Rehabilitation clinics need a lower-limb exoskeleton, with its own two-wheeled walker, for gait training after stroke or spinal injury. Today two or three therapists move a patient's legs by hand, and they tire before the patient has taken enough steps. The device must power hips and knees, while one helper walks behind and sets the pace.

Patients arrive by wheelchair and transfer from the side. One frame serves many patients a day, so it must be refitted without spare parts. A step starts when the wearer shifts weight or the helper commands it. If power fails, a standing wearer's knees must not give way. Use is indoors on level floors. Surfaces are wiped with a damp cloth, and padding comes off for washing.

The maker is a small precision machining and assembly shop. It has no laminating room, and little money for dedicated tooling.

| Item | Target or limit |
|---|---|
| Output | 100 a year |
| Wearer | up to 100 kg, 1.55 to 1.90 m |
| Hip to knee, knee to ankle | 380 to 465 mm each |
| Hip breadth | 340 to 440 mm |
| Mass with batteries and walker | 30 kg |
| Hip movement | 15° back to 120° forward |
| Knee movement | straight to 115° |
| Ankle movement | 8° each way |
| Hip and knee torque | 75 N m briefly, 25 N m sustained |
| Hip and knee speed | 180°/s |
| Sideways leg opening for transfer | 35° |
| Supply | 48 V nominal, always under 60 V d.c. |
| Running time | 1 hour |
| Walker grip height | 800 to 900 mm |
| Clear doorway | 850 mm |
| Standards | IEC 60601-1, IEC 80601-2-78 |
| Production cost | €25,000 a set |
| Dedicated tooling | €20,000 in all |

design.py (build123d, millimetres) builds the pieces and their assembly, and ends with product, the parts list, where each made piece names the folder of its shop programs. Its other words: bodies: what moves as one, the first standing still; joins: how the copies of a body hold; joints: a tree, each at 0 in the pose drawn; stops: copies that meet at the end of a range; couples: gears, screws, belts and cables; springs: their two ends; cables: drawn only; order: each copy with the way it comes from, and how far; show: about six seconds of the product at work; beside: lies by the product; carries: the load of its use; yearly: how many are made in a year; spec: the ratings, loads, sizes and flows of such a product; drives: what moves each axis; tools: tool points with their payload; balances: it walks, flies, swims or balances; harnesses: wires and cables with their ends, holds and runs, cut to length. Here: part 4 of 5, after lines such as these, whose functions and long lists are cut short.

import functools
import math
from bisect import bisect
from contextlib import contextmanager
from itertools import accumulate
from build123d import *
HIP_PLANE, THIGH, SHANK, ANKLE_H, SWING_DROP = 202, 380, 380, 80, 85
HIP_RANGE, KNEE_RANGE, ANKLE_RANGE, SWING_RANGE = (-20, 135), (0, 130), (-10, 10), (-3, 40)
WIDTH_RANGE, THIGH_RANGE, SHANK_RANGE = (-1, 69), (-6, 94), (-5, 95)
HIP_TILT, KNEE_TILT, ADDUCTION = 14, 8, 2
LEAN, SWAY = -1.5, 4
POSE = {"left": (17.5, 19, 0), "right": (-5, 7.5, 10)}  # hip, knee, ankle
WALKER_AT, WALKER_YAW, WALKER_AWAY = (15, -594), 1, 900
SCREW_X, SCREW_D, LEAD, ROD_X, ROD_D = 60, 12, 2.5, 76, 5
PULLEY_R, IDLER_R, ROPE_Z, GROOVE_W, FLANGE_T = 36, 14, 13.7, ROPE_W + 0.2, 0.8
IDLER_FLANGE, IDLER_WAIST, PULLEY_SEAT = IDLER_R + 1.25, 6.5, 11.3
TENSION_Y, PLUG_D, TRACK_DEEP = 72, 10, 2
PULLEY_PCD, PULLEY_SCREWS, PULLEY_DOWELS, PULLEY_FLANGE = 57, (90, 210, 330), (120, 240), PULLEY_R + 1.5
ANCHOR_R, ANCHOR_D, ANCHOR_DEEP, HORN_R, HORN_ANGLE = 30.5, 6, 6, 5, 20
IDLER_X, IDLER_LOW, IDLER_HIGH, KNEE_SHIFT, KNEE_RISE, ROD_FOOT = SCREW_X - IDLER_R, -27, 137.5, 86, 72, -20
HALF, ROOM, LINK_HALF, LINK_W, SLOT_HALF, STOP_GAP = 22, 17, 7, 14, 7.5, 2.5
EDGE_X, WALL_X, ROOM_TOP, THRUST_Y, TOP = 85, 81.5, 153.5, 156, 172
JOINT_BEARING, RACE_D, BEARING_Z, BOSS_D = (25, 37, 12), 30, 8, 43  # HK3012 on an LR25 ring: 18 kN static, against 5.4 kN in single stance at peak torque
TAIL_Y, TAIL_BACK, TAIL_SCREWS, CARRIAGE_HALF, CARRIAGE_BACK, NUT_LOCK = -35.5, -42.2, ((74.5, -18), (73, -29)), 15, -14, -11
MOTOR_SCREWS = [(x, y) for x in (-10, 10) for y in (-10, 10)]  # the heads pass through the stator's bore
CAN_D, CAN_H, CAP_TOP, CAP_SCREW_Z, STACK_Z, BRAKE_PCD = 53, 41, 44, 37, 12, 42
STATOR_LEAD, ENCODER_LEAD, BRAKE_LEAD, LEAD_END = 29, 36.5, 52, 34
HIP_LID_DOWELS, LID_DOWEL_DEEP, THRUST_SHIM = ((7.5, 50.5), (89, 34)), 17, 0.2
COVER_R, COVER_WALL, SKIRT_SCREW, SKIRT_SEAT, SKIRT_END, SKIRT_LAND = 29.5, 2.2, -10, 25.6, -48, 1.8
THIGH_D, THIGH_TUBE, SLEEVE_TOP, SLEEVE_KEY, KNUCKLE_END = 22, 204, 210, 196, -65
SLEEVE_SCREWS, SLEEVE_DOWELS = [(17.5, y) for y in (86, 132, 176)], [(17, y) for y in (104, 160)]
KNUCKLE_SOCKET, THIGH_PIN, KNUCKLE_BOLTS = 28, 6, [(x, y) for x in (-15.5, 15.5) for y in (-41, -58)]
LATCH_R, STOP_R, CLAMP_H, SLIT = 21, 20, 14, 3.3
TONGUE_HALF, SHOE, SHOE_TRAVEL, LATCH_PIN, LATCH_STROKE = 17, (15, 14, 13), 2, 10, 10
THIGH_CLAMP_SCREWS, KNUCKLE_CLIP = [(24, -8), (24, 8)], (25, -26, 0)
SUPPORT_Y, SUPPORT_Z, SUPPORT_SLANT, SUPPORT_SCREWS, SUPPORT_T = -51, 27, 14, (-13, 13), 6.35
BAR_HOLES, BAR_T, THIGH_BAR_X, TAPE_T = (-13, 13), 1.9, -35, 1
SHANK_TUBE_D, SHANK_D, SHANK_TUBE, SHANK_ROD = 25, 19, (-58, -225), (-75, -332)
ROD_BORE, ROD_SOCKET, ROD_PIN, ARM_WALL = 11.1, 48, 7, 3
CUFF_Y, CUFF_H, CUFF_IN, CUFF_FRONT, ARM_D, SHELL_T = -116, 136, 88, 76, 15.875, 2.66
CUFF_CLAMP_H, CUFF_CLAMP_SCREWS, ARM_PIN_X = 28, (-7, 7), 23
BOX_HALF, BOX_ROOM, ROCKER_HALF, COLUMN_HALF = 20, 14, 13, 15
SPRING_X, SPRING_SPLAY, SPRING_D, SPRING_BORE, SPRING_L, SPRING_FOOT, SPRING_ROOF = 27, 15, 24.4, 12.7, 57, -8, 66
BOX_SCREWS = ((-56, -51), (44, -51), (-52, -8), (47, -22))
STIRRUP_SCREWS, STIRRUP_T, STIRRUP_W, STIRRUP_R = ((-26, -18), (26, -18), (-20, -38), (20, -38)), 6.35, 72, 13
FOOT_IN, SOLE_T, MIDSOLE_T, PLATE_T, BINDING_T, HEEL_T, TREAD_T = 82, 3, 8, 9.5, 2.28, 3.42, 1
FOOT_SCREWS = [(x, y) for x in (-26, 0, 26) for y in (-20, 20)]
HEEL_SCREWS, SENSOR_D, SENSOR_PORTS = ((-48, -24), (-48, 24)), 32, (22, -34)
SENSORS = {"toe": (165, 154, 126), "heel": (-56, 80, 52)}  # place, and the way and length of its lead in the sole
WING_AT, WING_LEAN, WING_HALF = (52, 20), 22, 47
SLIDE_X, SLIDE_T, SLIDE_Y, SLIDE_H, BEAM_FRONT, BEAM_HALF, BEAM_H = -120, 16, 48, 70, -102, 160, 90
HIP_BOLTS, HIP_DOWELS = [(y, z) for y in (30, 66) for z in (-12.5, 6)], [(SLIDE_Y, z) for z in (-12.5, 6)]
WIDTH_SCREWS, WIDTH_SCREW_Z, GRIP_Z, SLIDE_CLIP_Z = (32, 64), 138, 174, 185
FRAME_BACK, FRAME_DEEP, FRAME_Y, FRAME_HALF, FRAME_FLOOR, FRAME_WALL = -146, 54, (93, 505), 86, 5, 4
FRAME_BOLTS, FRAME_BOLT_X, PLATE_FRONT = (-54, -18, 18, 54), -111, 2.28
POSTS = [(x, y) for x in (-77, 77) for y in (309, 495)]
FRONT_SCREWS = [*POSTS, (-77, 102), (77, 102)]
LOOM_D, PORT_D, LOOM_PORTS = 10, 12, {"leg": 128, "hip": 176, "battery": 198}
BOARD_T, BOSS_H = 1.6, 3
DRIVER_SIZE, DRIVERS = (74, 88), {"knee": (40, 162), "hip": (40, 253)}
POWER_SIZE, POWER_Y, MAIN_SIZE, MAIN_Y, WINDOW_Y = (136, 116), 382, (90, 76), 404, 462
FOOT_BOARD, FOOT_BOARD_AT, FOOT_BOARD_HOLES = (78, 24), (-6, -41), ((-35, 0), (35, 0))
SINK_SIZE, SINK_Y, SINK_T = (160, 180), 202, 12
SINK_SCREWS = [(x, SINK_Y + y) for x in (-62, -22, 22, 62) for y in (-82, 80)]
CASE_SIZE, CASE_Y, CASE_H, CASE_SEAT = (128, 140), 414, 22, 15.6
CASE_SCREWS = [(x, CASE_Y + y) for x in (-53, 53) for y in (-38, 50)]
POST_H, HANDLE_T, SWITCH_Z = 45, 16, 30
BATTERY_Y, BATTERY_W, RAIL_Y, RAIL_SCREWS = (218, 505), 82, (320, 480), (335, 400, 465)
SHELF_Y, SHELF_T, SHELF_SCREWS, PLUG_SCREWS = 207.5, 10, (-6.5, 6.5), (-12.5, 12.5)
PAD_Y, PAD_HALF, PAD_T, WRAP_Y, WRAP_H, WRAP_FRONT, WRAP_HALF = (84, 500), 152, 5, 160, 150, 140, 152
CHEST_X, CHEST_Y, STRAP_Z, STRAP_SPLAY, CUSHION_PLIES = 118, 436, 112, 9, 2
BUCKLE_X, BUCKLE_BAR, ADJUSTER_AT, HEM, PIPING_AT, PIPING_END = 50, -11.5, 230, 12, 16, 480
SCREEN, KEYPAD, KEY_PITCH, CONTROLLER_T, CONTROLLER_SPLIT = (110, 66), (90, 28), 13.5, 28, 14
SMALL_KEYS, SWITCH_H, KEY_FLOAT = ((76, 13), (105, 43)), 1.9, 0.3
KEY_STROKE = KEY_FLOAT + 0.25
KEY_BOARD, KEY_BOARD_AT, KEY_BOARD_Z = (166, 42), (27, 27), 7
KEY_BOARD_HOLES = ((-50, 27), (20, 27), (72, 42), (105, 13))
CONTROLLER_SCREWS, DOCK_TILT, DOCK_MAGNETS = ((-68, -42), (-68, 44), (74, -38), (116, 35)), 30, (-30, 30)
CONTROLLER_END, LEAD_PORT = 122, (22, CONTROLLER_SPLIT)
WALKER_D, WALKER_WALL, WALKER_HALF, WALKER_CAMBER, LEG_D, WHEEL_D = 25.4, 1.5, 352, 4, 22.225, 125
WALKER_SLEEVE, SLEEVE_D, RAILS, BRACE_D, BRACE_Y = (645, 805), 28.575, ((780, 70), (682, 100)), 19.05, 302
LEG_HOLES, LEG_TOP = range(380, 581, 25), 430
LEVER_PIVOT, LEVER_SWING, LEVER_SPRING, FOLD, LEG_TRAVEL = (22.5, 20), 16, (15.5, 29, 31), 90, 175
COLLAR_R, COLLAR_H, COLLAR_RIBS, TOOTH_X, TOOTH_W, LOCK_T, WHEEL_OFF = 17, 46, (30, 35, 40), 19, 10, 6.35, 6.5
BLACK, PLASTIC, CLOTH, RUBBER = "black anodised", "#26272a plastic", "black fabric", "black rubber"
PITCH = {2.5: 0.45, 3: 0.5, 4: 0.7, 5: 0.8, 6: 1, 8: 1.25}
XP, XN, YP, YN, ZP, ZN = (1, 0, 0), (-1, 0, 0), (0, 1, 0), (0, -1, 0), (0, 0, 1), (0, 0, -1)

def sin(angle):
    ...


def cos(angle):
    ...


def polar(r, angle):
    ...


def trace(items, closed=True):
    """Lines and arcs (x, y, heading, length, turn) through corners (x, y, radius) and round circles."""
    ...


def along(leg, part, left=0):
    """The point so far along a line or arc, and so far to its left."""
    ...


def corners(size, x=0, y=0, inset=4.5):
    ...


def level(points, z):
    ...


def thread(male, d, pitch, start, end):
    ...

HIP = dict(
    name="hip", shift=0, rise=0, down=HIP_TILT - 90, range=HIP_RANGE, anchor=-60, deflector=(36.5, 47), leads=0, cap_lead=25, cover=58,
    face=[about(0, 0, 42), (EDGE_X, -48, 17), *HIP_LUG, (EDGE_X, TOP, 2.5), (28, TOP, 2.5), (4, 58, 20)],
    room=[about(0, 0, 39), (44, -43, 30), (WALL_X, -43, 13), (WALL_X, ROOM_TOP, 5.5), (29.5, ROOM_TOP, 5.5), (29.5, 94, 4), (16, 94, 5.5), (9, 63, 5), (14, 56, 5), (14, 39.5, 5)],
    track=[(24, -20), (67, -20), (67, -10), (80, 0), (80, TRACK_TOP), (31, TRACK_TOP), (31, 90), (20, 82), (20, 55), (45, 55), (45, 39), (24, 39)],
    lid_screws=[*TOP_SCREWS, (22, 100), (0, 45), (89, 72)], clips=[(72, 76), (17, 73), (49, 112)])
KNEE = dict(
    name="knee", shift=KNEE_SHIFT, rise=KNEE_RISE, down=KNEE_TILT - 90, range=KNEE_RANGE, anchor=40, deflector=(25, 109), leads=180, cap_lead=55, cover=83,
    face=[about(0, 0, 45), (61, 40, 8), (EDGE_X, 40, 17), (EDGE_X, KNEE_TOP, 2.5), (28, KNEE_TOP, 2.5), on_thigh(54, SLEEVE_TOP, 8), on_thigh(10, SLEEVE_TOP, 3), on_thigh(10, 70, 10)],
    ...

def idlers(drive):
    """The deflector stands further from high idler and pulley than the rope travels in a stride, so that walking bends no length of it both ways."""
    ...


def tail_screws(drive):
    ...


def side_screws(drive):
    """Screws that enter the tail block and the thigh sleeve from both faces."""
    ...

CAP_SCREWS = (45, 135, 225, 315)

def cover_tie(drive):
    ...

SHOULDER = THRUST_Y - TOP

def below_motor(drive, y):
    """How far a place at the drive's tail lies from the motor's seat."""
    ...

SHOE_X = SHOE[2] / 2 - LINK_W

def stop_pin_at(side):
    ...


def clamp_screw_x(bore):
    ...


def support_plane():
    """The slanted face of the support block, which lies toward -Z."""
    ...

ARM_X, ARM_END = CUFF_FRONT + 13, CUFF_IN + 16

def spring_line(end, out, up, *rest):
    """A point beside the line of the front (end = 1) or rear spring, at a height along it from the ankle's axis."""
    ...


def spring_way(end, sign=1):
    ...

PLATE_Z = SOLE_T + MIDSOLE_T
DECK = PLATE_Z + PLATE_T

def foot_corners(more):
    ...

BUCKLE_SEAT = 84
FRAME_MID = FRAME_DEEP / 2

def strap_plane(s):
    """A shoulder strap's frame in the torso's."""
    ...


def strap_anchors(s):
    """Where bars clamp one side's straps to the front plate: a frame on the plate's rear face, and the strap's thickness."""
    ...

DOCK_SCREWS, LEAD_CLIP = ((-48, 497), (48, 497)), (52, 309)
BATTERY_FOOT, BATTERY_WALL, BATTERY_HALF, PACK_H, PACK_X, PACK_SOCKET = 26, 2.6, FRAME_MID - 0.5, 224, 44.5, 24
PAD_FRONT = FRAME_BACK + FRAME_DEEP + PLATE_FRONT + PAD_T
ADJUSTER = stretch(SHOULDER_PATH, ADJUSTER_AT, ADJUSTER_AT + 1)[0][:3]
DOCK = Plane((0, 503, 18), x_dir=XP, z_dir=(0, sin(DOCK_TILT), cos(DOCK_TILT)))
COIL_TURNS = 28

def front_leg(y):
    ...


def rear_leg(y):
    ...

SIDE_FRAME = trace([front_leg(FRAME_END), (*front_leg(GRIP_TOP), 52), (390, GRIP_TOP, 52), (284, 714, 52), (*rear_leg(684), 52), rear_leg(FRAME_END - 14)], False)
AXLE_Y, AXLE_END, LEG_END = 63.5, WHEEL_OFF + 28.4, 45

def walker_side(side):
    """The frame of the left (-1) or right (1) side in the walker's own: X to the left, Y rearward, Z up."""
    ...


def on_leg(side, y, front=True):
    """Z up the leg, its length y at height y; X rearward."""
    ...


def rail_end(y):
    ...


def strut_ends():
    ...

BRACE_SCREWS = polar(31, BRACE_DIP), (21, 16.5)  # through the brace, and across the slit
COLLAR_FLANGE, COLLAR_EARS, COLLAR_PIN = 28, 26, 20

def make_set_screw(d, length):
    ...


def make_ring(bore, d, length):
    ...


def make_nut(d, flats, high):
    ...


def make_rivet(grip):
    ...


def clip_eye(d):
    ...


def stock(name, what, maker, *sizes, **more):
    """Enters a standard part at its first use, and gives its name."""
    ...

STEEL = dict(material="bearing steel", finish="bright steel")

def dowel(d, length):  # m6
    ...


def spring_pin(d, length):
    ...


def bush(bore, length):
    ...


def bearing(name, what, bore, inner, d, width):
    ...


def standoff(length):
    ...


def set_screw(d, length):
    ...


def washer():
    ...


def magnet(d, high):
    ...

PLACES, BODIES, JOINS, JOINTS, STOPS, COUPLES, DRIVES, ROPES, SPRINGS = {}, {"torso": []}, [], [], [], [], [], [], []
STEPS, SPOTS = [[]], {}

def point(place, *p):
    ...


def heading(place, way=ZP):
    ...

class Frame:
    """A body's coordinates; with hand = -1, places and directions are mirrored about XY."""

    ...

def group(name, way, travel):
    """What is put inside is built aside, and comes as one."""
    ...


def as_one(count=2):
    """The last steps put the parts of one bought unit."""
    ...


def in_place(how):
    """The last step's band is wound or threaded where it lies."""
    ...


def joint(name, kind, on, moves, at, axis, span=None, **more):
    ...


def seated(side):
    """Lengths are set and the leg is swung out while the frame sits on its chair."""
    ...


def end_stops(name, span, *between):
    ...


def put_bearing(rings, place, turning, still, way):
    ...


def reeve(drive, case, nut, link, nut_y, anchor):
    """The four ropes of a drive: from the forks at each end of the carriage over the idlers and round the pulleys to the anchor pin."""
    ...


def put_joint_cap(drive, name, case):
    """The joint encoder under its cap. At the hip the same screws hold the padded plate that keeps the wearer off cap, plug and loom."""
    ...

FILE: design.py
def build_drive(drive, side, case, link, angle):
    """A hip or knee: housing, screw, motor, output link, idlers and lid."""
    name, title, shift = f"{side} {drive['name']}", f"{side} {drive['name']}".capitalize(), drive["shift"]
    top, per_degree = TOP + drive["rise"], math.radians(PULLEY_R)
    nut_y = (IDLER_LOW + shift + IDLER_HIGH + drive["rise"]) / 2 - per_degree * (angle - sum(drive["range"]) / 2)
    nut, screw = (Frame(f"{name} {part}", case.place, case.hand) for part in ("nut", "screw"))
    seat = case.at((SCREW_X, top, 0), YP, (cos(drive["leads"]), 0, 0))
    motor, rotor = Frame(case.body, seat), Frame(screw.body, seat)
    on_screw = case.at((SCREW_X, nut_y, 0), YP, XP)

    housing = case.put(f"{title} housing")
    bore, d, width = JOINT_BEARING
    cup = stock("Joint bearing outer", "drawn cup needle roller bearing HK3012, 30 x 37 x 12", make_ring, RACE_D + 0.04, d, width, grams=23, **STEEL)
    case.put(cup, case.at((0, 0, -BEARING_Z - width)), join=(housing, "press"))
    if drive is HIP:
        case.put(dowel(6, 20), [case.at((*p, ROOM - LID_DOWEL_DEEP)) for p in HIP_LID_DOWELS], join=(housing, "press"))
    with group(f"{name} tail", case.way(ZP), 45):
        tail = case.put("Tail block", case.place * Pos(0, shift))
        _, outer = put_bearing(bearing("Tail bearing", "BEARING 686", 6, 8.2, 13, 5), seat * Pos(0, 0, -below_motor(drive, TAIL_BACK)), screw, case, YN)
        JOINS.append([outer, tail, "press"])
    case.screws("Countersunk", 4, 12, level(tail_screws(drive), -HALF), ZN)

    # The ropes' eyes are hooked on the anchor pin before the output goes in, and pinned in the forks before the carriage does
    anchor = -90 + (drive["anchor"] if drive is KNEE else -drive["anchor"])
    hub = Frame(link.body, link.place)
    with group(f"{name} output", case.way(ZP), 45):
        arm = hub.put("Knee link" if drive is KNEE else f"{title} link")
        shaft = hub.put("Joint shaft", case.at(), join=(arm, "press"))
        target = stock("Magnet 6x3", "sensor magnet 6 x 3, diametrically magnetised", make_ring, 0, 6, 3, material="neodymium", finish="nickel", grams=0.6)
        hub.put(target, case.at((0, 0, -ROOM), ZN), join=(shaft, "glue"))
        hub.put(dowel(5, 28), [hub.at((*polar(PULLEY_PCD / 2, anchor + a), -14)) for a in PULLEY_DOWELS], join=(arm, "press"))
        hub.put(dowel(ANCHOR_D, 32), hub.at((*polar(ANCHOR_R, anchor), -16)), join=(arm, "press"))  # floor and lid keep the eyes on its ends
        for way in (ZP, ZN):
            face = Frame(link.body, hub.at(up=way, x=(*polar(1, anchor), 0)))
            face.put("Pulley")
            face.screws("Cap", 5, 16, [(*polar(PULLEY_PCD / 2, a), PULLEY_SEAT) for a in PULLEY_SCREWS])
            race = stock("Joint bearing inner", "needle bearing inner ring LR 25 x 30 x 12.5", make_ring, bore, RACE_D, 12.5, **STEEL)
            face.put(race, face.at((0, 0, LINK_HALF)), join=(shaft, "press"))
            thrust = stock("Thrust washer", "PTFE-faced thrust washer 30 x 42 x 1", make_ring, RACE_D + 0.2, 42, 0.95, material="steel, bronze and PTFE", finish="bronze")
            face.put(thrust, face.at((0, 0, LINK_HALF)))
        for edge in (-1, 1):
            drop = 60 if drive is HIP and edge < 0 else 42
            hub.put("Stop pad", hub.at((edge * LINK_W, -drop, 0), (edge, 0, 0), YP), travel=5, join=(arm, "glue"))
    with group(f"{name} carriage", case.way(ZP), 45):
        carriage = nut.put("Carriage", on_screw)
        for end in (-1, 1):
            nut.put(bush(ROD_D, 5), case.at((ROD_X, nut_y + end * (CARRIAGE_HALF - 5.5), 0), (0, end, 0)), join=(carriage, "press"))
            nut.put("Rope terminal", [case.at((SCREW_X, nut_y, end * ROPE_Z), way, XP) for way in (YP, YN)], (0, 0, end))
        ball_nut = nut.put("Ball nut", on_screw)  # on its transfer sleeve until the screw is wound in
        lock = stock("Nut lock screw", "brass-tipped set screw M4x6", make_set_screw, 4, 6, material="steel", finish="blackened steel", threads=[thread(True, 4, PITCH[4], (0, 0, 0), (0, 0, -6))])
        nut.put(lock, case.at((SCREW_X + CARRIAGE_BACK, nut_y + NUT_LOCK, 0), XN), travel=8)
    # Each idler takes the slack ropes in its grooves, is lowered clear of the wall and pushed home; only then does its pin slip in
    for k, (p, aside) in enumerate(zip(idlers(drive), ((3.5, 7, 0), (0, -4, 0), (0, 4, 0))), 1):
        wheel = Frame(f"{name} idler {k}", case.place * Pos(*p))
        with group(wheel.body, case.way(ZP), 45):
            idler = wheel.put("Idler")
            for end in (-1, 1):  # 2.3 kN on each bush at peak torque, 48 MPa
                wheel.put(bush(6, 8), wheel.at((0, 0, 8.5 * end), (0, 0, end)), join=(idler, "press"))
        STEPS[-1][-1] = {"put": STEPS[-1][-1]["put"], "path": [case.way(aside), case.way((0, 0, 45))]}
        case.put(dowel(6, 40), case.at((*p, -20)), travel=45)
        joint(wheel.body, "hinge", case, wheel, wheel.point(0, 0, 0), wheel.way(ZP))
    case.put("Knee guide rod" if drive is KNEE else "Guide rod", case.at((ROD_X, ROD_FOOT + shift, 0), YP), travel=200, join=(tail, "glue"))
    with group(f"{name} spindle", case.way(YP), 225):
        spindle = rotor.put("Knee ball screw" if drive is KNEE else "Ball screw")
        pair = bearing("Thrust bearing", "angular contact ball bearing pair 708, 8 x 22 x 14", 8, 12.2, 22, 14)
        put_bearing(pair, seat * Pos(0, 0, SHOULDER), screw, case, YP)
        STEPS[-1][-1]["travel"] = 75
        rotor.put("Rotor key", way=XP, travel=12)
    # The shim is chosen to the measured depth, so that the seated can nips the pair's outer rings
    shim = stock("Thrust bearing shim", f"shim ring DIN 988 16 x 22 x {THRUST_SHIM}, or as measured, from 0.1 to 0.8", make_ring, 16, 21.8, THRUST_SHIM, material="steel", finish="bright steel")
    motor.put(shim, seat * Pos(0, 0, -2), travel=60)
    can = motor.put("Motor can", travel=60)
    motor.screws("Cap", 3, 10, level(MOTOR_SCREWS, 3))
    with group(f"{name} rotor", motor.way(ZP), 60):
        hub = rotor.put("Rotor hub")
        magnets = rotor.put("Rotor", join=(hub, "glue"))
    rotor.put(stock("Lock nut M8x1", "ISO4035 M8x1", make_nut, 8, 13, 4), seat * Pos(0, 0, 26))  # set with threadlocker
    stator = motor.put("Stator", travel=50, join=(can, "glue"))
    with group(f"{name} motor cap", motor.way(ZP), 30):
        motor.put("Motor cap")
        encoder = motor.put("Motor encoder", way=ZN)
        rotor.put("Encoder wheel", join=(spindle, "glue"))
        as_one()
        motor.screws("Countersunk", 3, 8, [(0, y, CAP_TOP) for y in (-12, 12)])
    for a in CAP_SCREWS:
        motor.screws("Button", 3, 6, [(*polar(CAN_D / 2, a), CAP_SCREW_Z)], (*polar(1, a), 0))
    port = lambda copy, z, by: {"on": copy, "by": by, "at": motor.point(LEAD_END, 0, z), "out": motor.way(XP), "row": motor.way(YP)}
    SPOTS[name] = {"motor": port(stator, STATOR_LEAD, "MR30"), "encoder": port(encoder, ENCODER_LEAD, "JST GH 7")}
    if drive is KNEE:
        SPOTS[name]["brake"] = port(motor.put("Brake"), BRAKE_LEAD, "JST GH 2")
        rotor.put("Brake disc")
        as_one()
        motor.screws("Cap", 3, 30, [(*polar(BRAKE_PCD / 2, a), CAP_TOP + 24.5) for a in (65, 180, 295)])

    if drive is KNEE:
        thigh = Frame(case.body, case.place * Rot(0, 0, KNEE_TILT), case.hand)
        with group(f"{name} sleeve", case.way(ZP), 45):
            SPOTS[f"{side} sleeve"] = thigh.put("Thigh sleeve")
            thigh.put(dowel(6, 40), [thigh.at((*p, -20)) for p in SLEEVE_DOWELS], join=(SPOTS[f"{side} sleeve"], "press"))
        thigh.screws("Countersunk", 4, 12, level(SLEEVE_SCREWS, -HALF), ZN)
    with group(f"{name} lid", case.way(ZP), 40):
        lid = case.put(f"{title} lid")
        case.put(cup, case.at((0, 0, BEARING_Z)), ZN, join=(lid, "press"))
        case.put("Bearing cover", case.at((0, 0, HALF)), join=(lid, "glue"))
        case.screws("Countersunk", 4, 8, [(0, 0, HALF + 2.5)])
    case.screws("Countersunk", 4, 12, level(drive["lid_screws"] + side_screws(drive), HALF))
    blank = stock("Blanking plug", "flush rubber blanking plug for a 10 mm hole", make_ring, 0, PLUG_D + 0.4, HALF - ROOM - TRACK_DEEP, material="rubber", finish=RUBBER)
    for wall, way in ((lid, 1), (housing, -1)):
        case.put(blank, case.at((SCREW_X, TENSION_Y + shift, way * (ROOM + TRACK_DEEP)), (0, 0, way)), travel=8, join=(wall, "press"))
    if drive is KNEE:
        put_joint_cap(drive, name, case)
    shell = Frame(case.body, case.place * Pos(SCREW_X, top))
    for half, way in (("A", 1), ("B", -1)):
        shell.put(f"{drive['name'].capitalize()} cover {half}", way=(0, 0, way))
        shell.screws("Button", 3, 8, [(0, SKIRT_SCREW, SKIRT_SEAT * way)], (0, 0, way))
    shell.screws("Tapping", 2.9, 13, [(*cover_tie(drive), 4)])

    reeve(drive, case, nut, link, nut_y, drive["down"] - angle + drive["anchor"])
    span = [a - angle for a in drive["range"]]
    joint(name, "hinge", case, link, case.point(0, 0, 0), heading(case.place, ZN), span)
    joint(nut.body, "slide", case, nut, case.point(ROD_X, nut_y, 0), case.way(YN), [per_degree * a for a in span])
    joint(screw.body, "hinge", case, screw, motor.point(0, 0, SHOULDER + 7), case.way(YP))
    COUPLES.append({"follows": nut.body, "drive": name, "ratio": per_degree, "cable": True})
    COUPLES.append({"follows": screw.body, "drive": nut.body, "ratio": 360 / LEAD, "between": [spindle, ball_nut], "unit": True})
    # 90:1 at 82 % gives 31 N m from 0.42 N m and 89 from 1.2; the driver limits the peak to 83 N m; 3800 rpm gives 250 deg/s
    DRIVES.append({"joint": name, "by": [stator, magnets], "rated": 31, "peak": 83, "speed": 250, "brake": drive is KNEE})
    return housing, arm


def put_clamp(frame, name, y, way, d=5, screws=(0,)):
    collar = Frame(frame.body, frame.at((0, y, 0), (0, -frame.hand, 0), XP))  # the screws' heads lie outward
    clamp = frame.put(name, collar.place, way, 140)
    return clamp, lambda: collar.screws("Cap", d, 16, [(clamp_screw_x(THIGH_D if name == "Thigh clamp" else SHANK_TUBE_D), 8, z) for z in screws], YP)


def build_foot(side, shin, box, sole, angle):
    """Shank rod, ankle and foot."""
    title = side.capitalize()
    housing = box.put(f"{title} ankle box")
    with group(f"{side} foot plate", box.way(ZN), 30):
        flat = lambda z: sole.place * Pos(0, 0, sole.hand * z)
        stirrup = sole.put("Stirrup", sole.at(up=(sole.hand, 0, 0), x=YP))
        plate = sole.put("Foot plate" if side == "left" else "Right foot plate", flat(PLATE_Z + PLATE_T / 2), ZP)
        binding = sole.put("Binding plate", sole.at((0, 0, DECK), XP, (0, sole.hand, 0)), ZP)
        sole.screws("Button", 5, 18, level(FOOT_SCREWS, DECK + BINDING_T))
        sole.put("Heel stop", sole.at((0, 0, DECK), (0, -sole.hand, 0), XP), ZP)
        sole.screws("Button", 4, 10, level(HEEL_SCREWS, DECK + HEEL_T))
        sole.put("Tread", flat(DECK + TREAD_T / 2), ZP, join=(plate, "glue"))
        midsole = sole.put("Midsole", flat(SOLE_T + MIDSOLE_T / 2), ZN, join=(plate, "glue"))
        sensors = sole.put(["Toe sensor", "Heel sensor"], [sole.at((x, 0, SOLE_T), ZP, (*polar(1, way), 0)) for x, way, _ in SENSORS.values()], ZN, join=(plate, "glue"))
        SPOTS[f"{side} sole"] = sole.put("Sole", flat(SOLE_T / 2), ZN, join=(midsole, "glue"))
        instep = lambda way: sole.at((WING_AT[0], 0, DECK + WING_AT[1]), (way * cos(WING_LEAN), 0, -way * sin(WING_LEAN)), (0, way * sole.hand, 0))
        wings = {}
        for out in (-1, 1):
            wings[out] = sole.put("Binding wing", instep(out * sole.hand), ZP)
            rivet = stock("Rivet 4x6.3", "RIVET 4x6.3", make_rivet, 4 + BINDING_T)
            sole.put(rivet, sole.at((WING_AT[0], out * (WING_HALF + BINDING_T), DECK + WING_AT[1]), (0, out, 0)), travel=9)
        above = (sin(WING_LEAN), 0, cos(WING_LEAN))
        strap = sole.put("Instep strap", instep(sole.hand), above, 70, join=(wings[1], "sew"))
        buckle, ladder = sole.put(["Ratchet buckle", "Ladder strap"], instep(sole.hand) * Pos(0, BUCKLE_SEAT), above, 70)
        JOINS.extend(([buckle, strap, "sew"], [ladder, wings[-1], "sew"]))
    box.screws("Countersunk", 6, 12, level(STIRRUP_SCREWS, -BOX_ROOM))
    SPOTS[f"{side} foot board"] = box.board("Foot board", (*FOOT_BOARD_AT, -BOX_ROOM), FOOT_BOARD_HOLES, 3)
    SPOTS[f"{side} sensors"], SPOTS[f"{side} plate"] = sensors, plate
    box.put(dowel(12, 36), box.at((0, 0, -18)), join=(housing, "press"))
    with group(f"{side} rocker", box.way(ZP), 40):
        ankle = Frame(shin.body, shin.place * Pos(0, -SHANK))
        rocker = ankle.put("Ankle rocker")
        for end in (-1, 1):
            ankle.put(bush(12, 12), ankle.at((0, 0, end), (0, 0, end)), join=(rocker, "press"))
        rod = SPOTS[f"{side} shank rod"] = shin.put("Shank rod", shin.at((0, SHANK_ROD[0], 0), YN, XP), YP, join=(rocker, "glue"))
        shin.put(spring_pin(4, 26), shin.at((0, SHANK_ROD[1] + ROD_PIN, -ROCKER_HALF)), join=(rocker, "press"))
        for end, which in ((-1, "rear"), (1, "front")):  # with the screws backed out, the springs go in at their free length
            ankle.put(dowel(10, 12), ankle.at((*spring_line(end, 0, SPRING_FOOT - 5), 0), spring_way(end)), travel=12, join=(rocker, "press"))
            line = Frame(box.body, box.at((*spring_line(end, 0, SPRING_FOOT), 0), spring_way(end), (*polar(1, -end * SPRING_SPLAY), 0)))
            spring = line.put(f"{title} {which} ankle spring" if angle else "Ankle spring")
            line.put("Spring seat", line.at((0, 0, SPRING_L)))
            SPRINGS.append({"copy": spring, "from": [shin.body, ankle.point(*spring_line(end, 0, SPRING_FOOT), 0)], "to": [box.body, line.point(0, 0, SPRING_L)]})
    # the preload screws set the resting angle, upright on both sides, and stay by their locking patches
    tips = {end: (*spring_line(end, 0, SPRING_FOOT + SPRING_L + 1), 0) for end in (-1, 1)}
    box.put("Ring knob", box.at(tips[1], spring_way(1), (*polar(1, -SPRING_SPLAY), 0)))
    box.put(set_screw(8, 16), box.at(tips[-1], spring_way(-1)) * Pos(0, 0, 16))
    return rod


def build_leg(side, s, torso):
    hip_angle, knee_angle, ankle_angle = POSE[side]
    slide, link, upper, thigh, shank, shin, box, sole = LEGS[side] = leg_frames(side, s, torso.place)
    hip = Frame(slide.body, slide.place * Rot(0, 180, 0) * Rot(0, 0, -HIP_TILT), -s)
    knee = Frame(thigh.body, thigh.place * Rot(0, 0, -KNEE_TILT), -s)
    SPOTS[f"{side} frames"] = hip, knee

    housing, hip_arm = build_drive(HIP, side, hip, link, hip_angle)
    hip.clip(f"{side} hip rear", LOOM_D, (*HIP["clips"][0], -HALF), ZN, (*polar(1, 130), 0))
    hip.clip(f"{side} hip front", LOOM_D, (*HIP["clips"][1], -HALF), ZN, (*polar(1, -60), 0))
    hip.clip(f"{side} hip high", 4, (*HIP["clips"][2], -HALF), ZN, XN)
    slide.put(dowel(6, 20), [slide.at((SLIDE_X + 10, y, z), XN) for y, z in HIP_DOWELS], join=(housing, "press"))
    plate = slide.put("Width slide", slide.at((SLIDE_X, SLIDE_Y, -HIP_PLANE), XN, ZP))
    slide.screws("Cap", 8, 20, [(SLIDE_X - 8, y, z) for y, z in HIP_BOLTS], XN)
    slide.clip(f"{side} slide", 8, (SLIDE_X - SLIDE_T / 2, SLIDE_Y + SLIDE_H / 2, SLIDE_CLIP_Z - HIP_PLANE), YP, XN)
    grip = Frame(slide.body, slide.at((SLIDE_X - SLIDE_T / 2, SLIDE_Y - SLIDE_H / 2, GRIP_Z - HIP_PLANE), YN))
    core = grip.put("Hip grip core")
    grip.screws("Cap", 8, 30, [(0, 0, 16)])
    STEPS[-1][-1]["travel"] = 95
    grip.put("Hip grip", travel=70, join=(core, "glue"))
    for end in (-1, 1):
        link.put(bush(10, 12), link.at((2 * end, -SWING_DROP, 0), (end, 0, 0)), travel=14, join=(hip_arm, "press"))
    y, z = -SWING_DROP - LATCH_R, -LATCH_R * sin(ADDUCTION)
    shoe = link.put("Latch shoe", link.at((-LINK_W, y, z), XP, ZP), XN, 16)
    for way in (-1, 1):
        link.put(set_screw(8, 8), link.at((SHOE_X, y, z + way * (SHOE[0] / 2 + 8)), (0, 0, way)), travel=12)

    with group(f"{side} thigh", upper.way(YN), 50):
        knuckle = upper.put("Knuckle")
        tube = upper.put("Thigh tube", upper.at((0, KNUCKLE_END + KNUCKLE_SOCKET, 0), YN, XN), join=(knuckle, "glue"))
        upper.put(spring_pin(4, 32), upper.at((0, KNUCKLE_END + KNUCKLE_SOCKET - THIGH_PIN, -16)), join=(knuckle, "press"))
        upper.put("Support block", upper.place * Rot(0, 90 - 90 * s, 0), ZN)
        upper.screws("Button", 5, 40, level(KNUCKLE_BOLTS, 16), finish="stainless steel")
        face = support_plane()
        cuff = Frame(upper.body, upper.at(face.origin, face.z_dir, XP) * Rot(90, 0, 0))
        support = cuff.put("Thigh support", way=YP, travel=20)
        cuff.screws("Button", 5, 16, [(x, SUPPORT_T, 0) for x in SUPPORT_SCREWS], YP, finish="stainless steel")
        cuff.put("Thigh hook tape", way=(cos(20), sin(20), 0), join=(support, "glue"))
        cuff.put("Thigh pad", travel=70, join=(support, "glue"))  # hook and loop
        upper.clip(f"{side} knuckle", LOOM_D, KNUCKLE_CLIP, XP, (0, *polar(1, 60)))  # slanted, so that the loop hangs close to the thigh
        with group(f"{side} knee drive", upper.way(YN), 185):
            _, knee_arm = build_drive(KNEE, side, knee, shank, knee_angle)
            knee.clip(f"{side} knee low", LOOM_D, (*KNEE["clips"][0], -HALF), ZN, YN)
            knee.clip(f"{side} knee high", 8, (*KNEE["clips"][1], -HALF), ZN, XP)
            knee.clip(f"{side} knee front", 4, (*KNEE["clips"][2], -HALF), ZN, (*polar(1, -57), 0), stand=10)  # leads the cable over the knee's axis
            knee.clip(f"{side} knee middle", 8, (*KNEE["clips"][3], -HALF), ZN, (*polar(1, 35), 0))
            thigh_clamp, tighten_thigh = put_clamp(thigh, "Thigh clamp", SLEEVE_TOP + CLAMP_H / 2, YP)
            thigh.screws("Button", 5, 25, [(x, SLEEVE_TOP + CLAMP_H, z) for x, z in THIGH_CLAMP_SCREWS], YP)
            shank_tube = SPOTS[f"{side} shank tube"] = shank.put("Shank tube", shank.at((0, SHANK_TUBE[0], 0), YN, XP), join=(knee_arm, "glue"))
            shank.put(spring_pin(4, 30), shank.at((0, SHANK_TUBE[0] - 7, -15)), join=(knee_arm, "press"))
            cuff_clamp, tighten_cuff = put_clamp(shank, "Cuff clamp", CUFF_Y, YN, 6, CUFF_CLAMP_SCREWS)
            tighten_cuff()
            shank_clamp, tighten_shank = put_clamp(shank, "Shank clamp", SHANK_TUBE[1] + 9, YN)
            SPOTS[f"{side} shank clamp"] = shank_clamp
            JOINS.extend([clamp, shank_tube, "clamp"] for clamp in (cuff_clamp, shank_clamp))
            with group(f"{side} foot", shank.way(YN), 160):
                rod = build_foot(side, shin, box, sole, ankle_angle)
            shank_key = shank.put("Shank key", shank.at((SHANK_D / 2 - 1.8, SHANK_TUBE[1] + 9, 0), XP))
            tighten_shank()
            arm = shank.put("Cuff arm", shank.at((0, CUFF_Y, 0), (0, s, 0), XP), XP, join=(cuff_clamp, "glue"))
            shank.put(spring_pin(4, CUFF_CLAMP_H), shank.at((ARM_PIN_X, CUFF_Y + CUFF_CLAMP_H / 2, 0), YN), travel=30, join=(cuff_clamp, "press"))
            with group(f"{side} shin cuff", shank.way(ZN), 30):
                shank.put("Cuff mount", shank.at((CUFF_FRONT, CUFF_Y, -CUFF_IN), ZP, XP))
                calf = Frame(shank.body, shank.at((CUFF_FRONT, CUFF_Y, -CUFF_IN), (0, s, 0), XP))
                shell = calf.put("Shin shell", way=XN)
                calf.screws("Button", 4, 10, [(-SHELL_T, 0, z) for z in (-11, 11)], XN)
                calf.put("Shin pad", way=XN, travel=70, join=(shell, "glue"))  # hook and loop
                for end in (-1, 1):
                    place = calf.place * Pos(0, 0, end * (CUFF_H / 2 - 25.5))
                    with group(f"{side} shin strap {end + 2}", calf.way((0, 0, end)), 60):
                        strap = calf.put("Shin strap", place, join=(shell, "glue"))
                        calf.put("Shin hook tape", place, travel=55, join=(strap, "sew"))
            shank.screws("Button", 5, 16, [(CUFF_FRONT + 25, CUFF_Y, -CUFF_IN)], XP)
            shank.put("Arm plug", shank.at((ARM_X, CUFF_Y, -ARM_END), ZN), travel=10, join=(arm, "press"))
        thigh_key = thigh.put("Thigh key", thigh.at((1.8 - THIGH_D / 2, SLEEVE_KEY, 0), XN))
        tighten_thigh()
        cuff.put("Thigh strap")
        in_place("wound")
        Frame(cuff.body, cuff.at((THIGH_BAR_X, -2, 0), YN, ZP)).strap_bar()
    upper.put(dowel(10, 50), upper.at((-25, 0, 0), XP), XN, 55, join=(knuckle, "press"))
    stop = upper.put(dowel(6, 16), upper.at((9, *stop_pin_at(-1)), XP), travel=18, join=(knuckle, "press"))
    latch = upper.put(["Swing latch", "Latch pin"], upper.at((-25, -LATCH_R, 0), XN))[1]
    BODIES[upper.body].remove(latch)
    pin = Frame(f"{side} latch", upper.place, s)
    BODIES[pin.body] = [latch]

    swing = [a + ADDUCTION for a in SWING_RANGE]
    joint(f"{side} latch", "slide", upper, pin, upper.point(-25, -LATCH_R, 0), upper.way(XN), (0, LATCH_STROKE))
    joint(f"{side} swing-out", "hinge", link, upper, upper.point(0, 0, 0), heading(upper.place, (-s, 0, 0)), swing, after={**seated(side), f"{side} latch": LATCH_STROKE}, holds_by=[latch, shoe])
    joint(f"{side} thigh length", "slide", upper, thigh, thigh.point(0, SLEEVE_KEY, 0), thigh.way(YN), THIGH_RANGE, holds_by=[thigh_clamp, tube], after=seated(side))
    joint(f"{side} shank length", "slide", shank, shin, shank.point(0, SHANK_TUBE[1] + 9, 0), shank.way(YN), SHANK_RANGE, holds_by=[shank_tube, rod], after=seated(side))
    joint(f"{side} ankle", "hinge", shin, box, box.point(0, 0, 0), heading(box.place), [a - ankle_angle for a in ANKLE_RANGE], after=seated(side))
    end_stops(f"{side} swing-out", swing, stop, hip_arm)
    end_stops(f"{side} thigh length", THIGH_RANGE, thigh_key, tube)
    end_stops(f"{side} shank length", SHANK_RANGE, shank_key, rod)
    return slide, plate


def leg_frames(side, s, pelvis):
    """The frames of one leg from the hip down, each with Z outward; the sole's has Y outward and Z up."""
    hip_angle, knee_angle, ankle_angle = POSE[side]
    slide = pelvis * Pos(0, 0, s * HIP_PLANE)
    link = slide * Rot(0, 0, hip_angle)
    upper = link * Pos(0, -SWING_DROP) * Rot(s * ADDUCTION, 0, 0)
    thigh = upper * Pos(0, SWING_DROP - THIGH)
    shank = thigh * Rot(0, 0, -knee_angle)
    box = shank * Pos(0, -SHANK) * Rot(0, 0, ankle_angle)
    sole = box * Rot(-s * ADDUCTION, 0, 0) * Pos(0, -ANKLE_H, -s * FOOT_IN) * Rot(90 * s, 0, 0)
    named = zip(("hip unit", "hip link", "upper thigh", "thigh", "shank", "lower shank", "foot"), (slide, link, upper, thigh, shank, shank, box))
    return [*(Frame(f"{side} {name}", place, s) for name, place in named), Frame(f"{side} foot", sole, -s)]

def build_controller(dock):
    with group("controller", dock.way(ZP), 30):
        front = dock.put("Controller front")
        SPOTS["display"] = dock.put("Display", dock.place * Pos(0, 0, CONTROLLER_T - 2.4), ZN, join=(front, "glue"))
        keypad = dock.place * Pos(*KEYPAD)
        caps = [("Confirm key", keypad), *[(f"{'Grey' if a % 180 else 'Orange'} arrow key", keypad * Rot(0, 0, a)) for a in range(0, 360, 90)],
                *zip(("Back key", "Step key"), (dock.place * Pos(*p) for p in SMALL_KEYS))]
        keys = {(key := Frame(f"key {k}", place)).put(name, way=ZN): key for k, (name, place) in enumerate(caps, 1)}
        with group("controller back", dock.way(ZN), 30):
            back = dock.put("Controller back")
            magnets = dock.put(magnet(15, 2), [dock.at((x, 0, 2), ZN) for x in DOCK_MAGNETS], join=(back, "glue"))
            boot = dock.at((CONTROLLER_END, *LEAD_PORT), XP)
            SPOTS["boot"] = {"by": dock.put("Lead boot", boot, ZP), "at": point(boot, 0, 0, 10), "along": heading(boot)}
            SPOTS["key board"] = dock.put("Key board", dock.place * Pos(0, 0, KEY_BOARD_Z))
            dock.screws("Tapping", 2.9, 6.5, level(KEY_BOARD_HOLES, KEY_BOARD_Z + BOARD_T))
        dock.screws("Tapping", 2.9, 13, level(CONTROLLER_SCREWS, 9), ZN)
    for cap, key in keys.items():  # a finger presses each key, and its switch's dome returns it
        joint(key.body, "slide", dock, key, key.point(KEY_PITCH * ("arrow" in cap), 0, CONTROLLER_T - 1), key.way(ZN), (0, KEY_STROKE), holds_by="hand")
        end_stops(key.body, [0], cap, front)
        end_stops(key.body, [KEY_STROKE], cap, SPOTS["key board"])
    return magnets


def build_exoskeleton(torso):
    front = Frame("torso", torso.at(up=XP, x=ZN))
    inside = Frame("torso", front.place * Pos(0, 0, FRAME_BACK))
    rear = Frame("torso", torso.at((FRAME_BACK, 0, 0), XN, ZP))
    SPOTS["torso frames"] = inside, rear
    beam = front.put("Pelvic beam")
    frame = inside.put("Back frame", way=YP)
    torso.screws("Cap", 8, 20, [(FRAME_BOLT_X, FRAME_Y[0] + 8, z) for z in FRAME_BOLTS], YP)
    for side, s in SIDES.items():
        half = Frame("torso", torso.place * Pos(FRAME_BACK + FRAME_MID, 0), s)
        half.put("Battery rail", half.at((0, 0, FRAME_HALF), ZP, (s, 0, 0)))
        half.screws("Button", 4, 10, [(0, y, FRAME_HALF - FRAME_WALL) for y in RAIL_SCREWS], ZN)
        shelf = Frame("torso", half.at((0, SHELF_Y, FRAME_HALF), YP, ZP))
        shelf.put("Battery dock", way=XP)
        half.screws("Button", 4, 10, [(x, SHELF_Y, FRAME_HALF - FRAME_WALL) for x in SHELF_SCREWS], ZN)
        drawn = shelf.put("Battery plug", shelf.at((PACK_X, 0, SHELF_T / 2), ZP, XP))
        shelf.screws("Button", 3, 8, [(PACK_X + x, 0, SHELF_T / 2 + 3) for x in PLUG_SCREWS])
        SPOTS[f"{side} pack"] = {"drawn": drawn, "by": "XT60", "at": shelf.point(PACK_X, 0, -SHELF_T / 2), "out": shelf.way(ZN), "row": shelf.way(XP)}
        for port, y in LOOM_PORTS.items():
            place = half.at((FRAME_MID - PORT_D / 2 - 1, y, FRAME_HALF - FRAME_WALL / 2))
            SPOTS[f"{side} {port} port"] = {"by": half.put("Grommet", place, XP), "at": point(place), "along": heading(place)}
        SPOTS[f"{side} switch"] = half.put("Stop button" if s > 0 else "Power switch", half.at((0, FRAME_Y[1], SWITCH_Z), YP))
        panel_nut = stock("Panel nut M16x1", "panel nut M16x1", make_nut, 16, 19, 3, material="brass", finish="nickel", threads=[thread(False, 16, 1, (0, 0, 0), (0, 0, 3))])
        half.put(panel_nut, half.at((0, FRAME_Y[1] - 4, SWITCH_Z), YN), travel=25)
    for side, s in SIDES.items():
        for name, (x, y) in DRIVERS.items():
            inside.put("Thermal pad", inside.place * Pos(-s * x, y - 10, FRAME_FLOOR), join=(frame, "glue"))
            SPOTS[f"{side} {name} driver"] = inside.board("Driver board", (-s * x, y, FRAME_FLOOR), corners(DRIVER_SIZE), BOSS_H)
    inside.board("Power board", (0, POWER_Y, FRAME_FLOOR), corners(POWER_SIZE), BOSS_H)
    rear.board("Main board", (0, MAIN_Y, 0), corners(MAIN_SIZE), 6)
    rear.put("Heat sink")
    rear.screws("Button", 4, 16, level(SINK_SCREWS, SINK_T))

    for side, s in SIDES.items():
        with group(f"{side} leg", torso.way((0, 0, s)), 150):
            slide, plate = build_leg(side, s, torso)
        seats = [(SLIDE_X - SLIDE_T, y, s * WIDTH_SCREW_Z) for y in WIDTH_SCREWS]
        torso.put(washer(), [torso.at(p, XN) for p in seats])
        clamps = torso.screws("Cap", 8, 35, [(x - 1.6, y, z) for x, y, z in seats], XN)
        joint(f"{side} hip width", "slide", torso, slide, torso.point(SLIDE_X - SLIDE_T / 2, SLIDE_Y, s * WIDTH_SCREW_Z), slide.way(ZP), WIDTH_RANGE, holds_by=[plate, beam], after=seated(side))
        end_stops(f"{side} hip width", WIDTH_RANGE, clamps[0], plate)
    for side, s in SIDES.items():
        bay = Frame("torso", torso.at((FRAME_BACK + FRAME_MID, 0, s * FRAME_HALF), YP, (0, 0, s)))
        floor = BATTERY_Y[0] + BATTERY_FOOT
        with group(f"{side} battery", bay.way(ZP), 290):
            case = bay.put("Battery shell A", bay.at(up=YN, x=XP))
            SPOTS[f"{side} pack"]["on"] = bay.put("Cell pack", bay.place * Pos(0, 0, floor), YP, 55)
            bay.put("Pack cushion", bay.at((0, 0, floor + PACK_H), YN, XP), YP, join=(case, "glue"))
            bay.put("Battery shell B", bay.at(up=YN, x=XP), YP, join=(case, "glue"))
        bay.put("Battery latch", bay.place * Pos(-8, 0, BATTERY_Y[1]))
        SPOTS["last before wiring"] = bay.put("Thumb screw", bay.place * Pos(-8, 0, BATTERY_Y[1] + 1.9))

    for side in SIDES:
        put_joint_cap(HIP, f"{side} hip", SPOTS[f"{side} frames"][0])
        box = LEGS[side][-2]
        box.put(f"{side.capitalize()} ankle lid", way=ZP, travel=15)
        box.screws("Countersunk", 3, 10, level(BOX_SCREWS, BOX_HALF))
    rear.put("Computer case")
    rear.screws("Cap", 3, 20, level(CASE_SCREWS, CASE_SEAT))
    rear.put("Handle post", [rear.at((*p, 0)) for p in POSTS])
    rear.put("Handle", rear.place * Pos(0, 0, POST_H))
    rear.screws("Cap", 6, 65, level(POSTS, POST_H + HANDLE_T - 6.5))
    top = Frame("torso", rear.place * Pos(0, 0, POST_H + HANDLE_T))
    coil = SPOTS["coil"] = Frame("torso", top.at((LEAD_CLIP[0] + clip_eye(5)[0], LEAD_CLIP[1] - 19 - 5 * COIL_TURNS, clip_eye(5)[2]), YP))
    with group("lead", top.way(ZP), 25):
        lead = coil.put("Coiled lead")  # clamped at the back unit's end, so that it stretches toward the controller
        top.clip("lead", 5, (*LEAD_CLIP, 0), ZP, XP)
        fixing = STEPS[-1].pop()
        STEPS[-1][-1].update({"from": top.way(YP), "travel": 15})
    STEPS[-1].append(fixing)
    JOINS.append([SPOTS["lead"]["by"], lead, "clamp"])
    holder = top.put("Controller dock")
    top.screws("Cap", 4, 16, level(DOCK_SCREWS, 8))
    dock = SPOTS["dock"] = Frame("torso", top.place * Location(DOCK))
    fixed = dock.put(magnet(15, 2), [dock.at((x, 0, -2)) for x in DOCK_MAGNETS], join=(holder, "glue"))
    JOINS.extend([a, b, "magnet"] for a, b in zip(build_controller(dock), fixed))

    build_harness(torso, front)


def build_harness(torso, front):
    """Every strap that holds the trunk hangs on standoffs in the front plate, under a screwed bar."""
    anchors = [(torso.place * place, t) for s in (-1, 1) for place, t in strap_anchors(s)]
    with group("front plate", front.way(ZP), 40):
        plate = front.put("Front plate", front.place * Pos(0, 0, FRAME_BACK + FRAME_DEEP))
        for place, t in anchors:
            front.put(standoff(10 if t == PAD_T else 8), [place * Pos(x, 0) for x in BAR_HOLES], ZN, 12, join=(plate, "press"))
    front.screws("Button", 4, 10, level(FRONT_SCREWS, PAD_FRONT - PAD_T))
    with group("back pad", front.way(ZP), 40):
        back_pad = front.put("Back pad", front.place * Pos(0, 0, PAD_FRONT - PAD_T))
        for name, *at in (("Back cushion", -38, 350), ("Back cushion", 38, 350), ("Lumbar cushion", 0, WRAP_Y)):
            ply = back_pad
            for k in range(CUSHION_PLIES):  # they stand above the bars and their screws
                ply = front.put(name, front.place * Pos(*at, PAD_FRONT + k * PAD_T), join=(ply, "sew"))
        front.put("Seat flap", front.place * Pos(0, 0, PAD_FRONT - 2 * PAD_T), ZN, join=(back_pad, "sew"))
    waist = [torso.at((0, WRAP_Y, 0), way, XP) for way in (YP, YN)]
    flaps = torso.put("Abdominal flap", waist, XP, join=(back_pad, "sew"))
    for s, flap, place in zip((1, -1), flaps, waist):
        torso.put("Flap binding", [place * Pos(0, 0, edge * (WRAP_H - HEM) / 2) for edge in (-1, 1)], (0, 0, s), 3, join=(flap, "sew"))
    straps = []
    for side, s in SIDES.items():
        plane = torso.place * strap_plane(s)
        with group(f"{side} shoulder strap", torso.way(XP), 40):
            straps.append(torso.put("Shoulder strap", plane, join=(back_pad, "sew")))
            torso.put("Strap piping", plane * Pos(0, 0, s * PIPING_AT), XP, 10, join=(straps[-1], "sew"))
            torso.put("Shoulder facing", plane, YP, 10, join=(straps[-1], "sew"))
            Frame("torso", plane * Pos(*ADJUSTER[:2]) * Rot(0, 0, ADJUSTER[2])).put("Ladder lock", way=YN, join=(straps[-1], "sew"))
            torso.put("Shoulder webbing", plane, join=(back_pad, "sew"))
            in_place("threaded")
    for place, t in anchors:
        Frame("torso", place * Pos(0, 0, PLATE_FRONT + PAD_T + t)).strap_bar()
    panel = torso.put("Abdominal panel", waist[0], XP, join=(flaps[0], "sew"))  # it laps over the other flap, so that the wrap opens
    torso.put("Belt hook tape", waist[0], XP, join=(panel, "sew"))
    for s, flap, place, x in zip((1, -1), flaps, waist, (-32, 14)):
        tab = torso.put("Belt tab", torso.at((12, WRAP_Y, s * WRAP_HALF), (0, 0, s), XP), travel=10, join=(flap, "sew"))
        belt = torso.put("Waist belt", place, (cos(45), 0, s * sin(45)), join=(tab, "sew"))
        front.put("Pull ring", front.place * Pos(x, WRAP_Y, WRAP_FRONT + 5 + TAPE_T), join=(belt, "sew"))
    front.put("Pull ring", [front.place * Pos(x, WRAP_Y + y, WRAP_FRONT + 3) for x, y in ((14, 46), (26, -46))], join=(panel, "sew"))
    with group("chest strap", front.way(ZP), 40):
        _, buckle = front.put(["Buckle plug", "Chest buckle"], front.at((BUCKLE_X, CHEST_Y, CHEST_X), YN, XP))
        short = front.put("Chest strap end", front.place * Pos(0, CHEST_Y, CHEST_X), ZN, join=(buckle, "sew"))
        long = front.put("Chest strap", front.at((0, CHEST_Y, CHEST_X), YN, XP))
        in_place("threaded")
        front.put("Strap tail", front.place * Pos(14, CHEST_Y, CHEST_X + 8), join=(long, "sew"))
    JOINS.extend([half, strap, "sew"] for half, strap in zip((short, long), straps))


def build_walker(walker):
    mid, plates = sum(WALKER_SLEEVE) / 2, {}
    with group("front frame", ZP, 50):  # TIG welded, then coated
        high, low = strut_ends()
        slant = tuple((high - low).normalized())
        strut = walker.put("Rail strut", walker.at(low, slant, XP))
        rails = [walker.put(name, walker.place * Pos(0, *tuple(rail_end(y))[1:]), way, join=(strut, "weld")) for name, (y, _), way in zip(("Upper rail", "Lower rail"), RAILS, (slant, -Vector(slant)))]
        for s in (-1, 1):
            sleeve = walker.put("Walker sleeve", walker.place * on_leg(s, mid), YP)
            JOINS.extend([sleeve, rail, "weld"] for rail in rails)
            plates[s] = walker.put("Lock plate", walker.place * on_leg(s, mid) * Pos(0, 0, WALKER_SLEEVE[1]), join=(sleeve, "weld"))
    for side, s in SIDES.items():
        body = f"{side} side frame"
        plane, leg = Frame(body, walker.place * walker_side(s)), Frame(body, walker.place * on_leg(s, mid))
        with group(body, leg.way(ZP), 560):
            frame = plane.put("Side frame")
            for name, run, start in (("Upper grip", SIDE_FRAME[2], 48), ("Lower grip", SIDE_FRAME[6], 3)):
                grip = plane.put(name, plane.at((*along(run, start / run[3]), 0), (*polar(1, run[2]), 0)), join=(frame, "glue"))
                STEPS[-1][-1] = {"put": [grip], "along": frame}
            top = Frame(body, leg.place * Pos(0, 0, WALKER_SLEEVE[1]))
            collar = top.put("Lock collar", way=ZN, travel=600, join=(frame, "glue"))
            top.put(spring_pin(4, 32), top.at((0, -16, COLLAR_PIN), YP), join=(frame, "press"))
        trigger, (seat, heel, high), pivot = Frame(f"{side} lever", top.place), LEVER_SPRING, (LEVER_PIVOT[0], 0, LEVER_PIVOT[1])
        spring = top.put("Lever spring", top.at((seat, 0, high), XP), travel=15)
        lever = trigger.put("Release lever", way=XP, travel=20)
        top.put(spring_pin(3, 22), top.at(pivot, YP) * Pos(0, 0, -11), join=(collar, "press"))
        SPRINGS.append({"copy": spring, "from": [body, top.point(seat, 0, high)], "to": [trigger.body, top.point(heel, 0, high)]})
        joint(trigger.body, "hinge", top, trigger, top.point(*pivot), top.way(YN), (0, LEVER_SWING))
        joint(f"{side} fold", "hinge", walker, leg, leg.point(0, 0, mid), leg.way((0, 0, -s)), (0, FOLD), holds_by=[lever, plates[s]], after={"walker": WALKER_AWAY, trigger.body: LEVER_SWING})
        end_stops(trigger.body, [LEVER_SWING], lever, collar)
        leg.put("Sleeve ring", leg.place * Pos(0, 0, WALKER_SLEEVE[0]), ZN, 400)
        leg.put(spring_pin(4, 32), leg.at((0, -16, WALKER_SLEEVE[0] - 9), YP), join=(frame, "press"))
        ends = [Vector(front_leg(BRACE_Y)), Vector(rear_leg(BRACE_Y - 13))]
        blocks = [Frame(body, walker.place * on_leg(s, y, front) * Pos(0, 0, y) * Rot(0, 0, 0 if front else 180)) for y, front in ((BRACE_Y, True), (BRACE_Y - 13, False))]
        brace = plane.at((ends[0] + ends[1]) / 2, (ends[1] - ends[0]).cross(Vector(0, 0, -s)), tuple(ends[1] - ends[0]))
        for block in blocks:
            block.put("Brace block", way=ZN, travel=70, join=(frame, "clamp"))
        plane.put("Side brace", brace, YN)
        for block, out in zip(blocks, (-s, s)):  # the flat heads lie toward the wheel
            block.screws("Button", 4, 35, [(x, 14 * out, z) for x, z in BRACE_SCREWS], (0, out, 0))
            nut = stock("Nut M4", "ISO4032 M4", make_nut, 4, 7, 3.2, finish="blackened steel")
            block.put(nut, [block.at((x, -14 * out, z), (0, -out, 0)) for x, z in BRACE_SCREWS], travel=10)
        for front in (False, True):
            lower = Frame(f"{side} {'front' if front else 'rear'} leg", walker.place * on_leg(s, LEG_HOLES[0], front) * Rot(0, 0, 0 if front else 90))
            with group(lower.body, lower.way(ZN), 190):
                tube = lower.put("Front leg" if front else "Rear leg")
                button = lower.put("Snap button", lower.at((0, 0, LEG_HOLES[0]), YN, XP), ZP, 100, join=(tube, "snap"))
            # the thumb presses the button in, and it catches every 25 mm
            joint(lower.body, "slide", leg, lower, lower.point(0, 0, LEG_HOLES[0]), lower.way(ZP), (0, LEG_TRAVEL), holds_by=[button, frame], after={"walker": WALKER_AWAY})
            if not front:
                lower.put("Walker tip", way=ZN, join=(tube, "press"))
        lower.put("Axle plug", lower.place * Pos(0, 0, LEG_END), ZN, join=(tube, "glue"))
        axle = Frame(lower.body, lower.at((0, -s * LEG_D / 2, AXLE_Y), (0, -s, 0)))
        wheel = Frame(f"{side} wheel", axle.place * Pos(0, 0, (WHEEL_OFF + AXLE_END) / 2))
        axle.put("Wheel bush")
        wheel.put("Walker wheel")
        axle.put(washer(), axle.at((0, 0, AXLE_END)))
        axle.screws("Button", 8, 70, [(0, 0, -LEG_D)], ZN)
        axle.put(stock("Lock nut M8", "ISO7040 M8", make_nut, 8, 13, 9.2), axle.at((0, 0, AXLE_END + 1.6)))
        joint(wheel.body, "hinge", lower, wheel, wheel.point(0, 0, 0), wheel.way(ZP))


SIDES, LEGS = {"left": -1, "right": 1}, {}
STANCE = Location(Plane((0, 0, 0), x_dir=YN, z_dir=XN)) * Rot(-SWAY, 0, 0) * Rot(0, 0, -LEAN)
HIP_H = -min(leg_frames(side, s, STANCE)[-1].point(*along(leg, f / 16), 0)[2] for side, s in SIDES.items() for leg in trace(foot_corners(1)) for f in range(16))
TORSO = Frame("torso", Pos(0, 0, HIP_H) * STANCE)
build_exoskeleton(TORSO)
WALKER = Frame("walker", Pos(*WALKER_AT) * Rot(0, 0, WALKER_YAW))
with group("walker", YN, WALKER_AWAY):
    build_walker(WALKER)
joint("walker", "slide", TORSO, WALKER, WALKER.point(0, 0, AXLE_Y), WALKER.way((0, -cos(2), sin(2))), (0, WALKER_AWAY), loose=True)


# ======== Wiring
# Supply rails
#   42 to 58.8 V, 20 A     two 7S packs in series, XT60, main fuse on the power board; each is measured, and has a bypass diode
#   "+48V", 4 x 7 A        the same volts, behind precharge and stop relay; a chopper holds it under 60 V; a fuse and a lead for each driver
#   24 V 0.3 A             relay coils, through the stop button's first channel and the main board's enable
#   ON, pack volts, 1.5 A  behind the power switch, and on in a stop: 5 V 0.5 A on each driver for logic and encoders,
#                          5 V 1 A for main board and controller, 5 V 0.5 A for the feet, fused at 0.2 A each
#   LIVE                   ON through the stop button's second channel: on each driver 12 V 0.5 A for the gates and 24 V 0.3 A
#                          for the brake, which closes without it
# Hip motor, its encoder and the joint encoder: hip driver, by the hip loom
# Knee motor, brake, encoder and joint encoder: knee driver, by the leg loom, which also takes 5 V and CAN to the foot
# Encoders: RS-422 on twisted pairs; each screen's drain wire has a pin at both ends, and is grounded at the driver
# Toe and heel sensors: foot board. Keys and display: key board, by the coiled lead. Stop button and power switch: power board
HARNESSES = []
BUS = (("+5V", "red"), ("GND", "black"), ("CANH", "yellow"), ("CANL", "green"))


def harness(name, ends, runs, wires, holds=None, after=None, cables=()):
    HARNESSES.append({"name": name, "after": after or SPOTS["last before wiring"], "ends": ends, "holds": holds or {}, "runs": runs, "wires": wires, "cables": list(cables)})


def plug(board, ref, **more):
    return {"board": board, "ref": ref, **more}


def covered(cover, *via):
    return {"via": list(via), "cover": cover}


def straight(nets, a, b, size, amps):
    """Wires from each pin to the same pin at the other end."""
    return [[net, f"{a}.{pin}", f"{b}.{pin}", f"{size} {colour}", amps] for pin, (net, colour) in enumerate(nets, 1)]


PHASES = [[net, f"driver.{5 + pin}", f"motor.{pin}", f"AWG18 silicone {colour}", 4.4] for pin, (net, colour) in enumerate(zip("UVW", ("red", "white", "black")), 1)]


def cable(kind, d, start, end, amps, *cores):
    """Cores (net, pin at the start, colour) go to the other end's pins in turn."""
    return {"kind": kind, "d": d, "from": start, "to": end, "cores": [[net, str(pin), str(k), colour, amps] for k, (net, pin, colour) in enumerate(cores, 1)]}


def bus_cores(supply):
    return [(net, pin, colour) for pin, (net, colour) in enumerate(((supply, "red"), *BUS[1:]), 1)]


SENSOR_CABLES = [cable("3x2x0.05 miniature screened twisted-pair robot cable", 3.4, "driver", "encoder", 0.07, ("+5V", 4, "red"), ("GND", 5, "black"),
                       ("CLK_P", 2, "green"), ("CLK_N", 11, "yellow"), ("DATA_P", 1, "blue"), ("DATA_N", 10, "white"), ("GND>SCREEN", 15, "grey")),
                 cable("2x2x0.05 miniature screened twisted-pair robot cable", 3, "driver", "angle", 0.07, ("+5V", 13, "red"), ("GND", 14, "black"),
                       ("ANGLE_P", 3, "blue"), ("ANGLE_N", 12, "white"), ("GND>SCREEN", 16, "grey"))]
BRAKE_CABLE = cable("2x0.08 miniature robot cable", 2.2, "driver", "brake", 0.3, ("+24V", 9, "red"), ("BRAKE", 18, "black"))
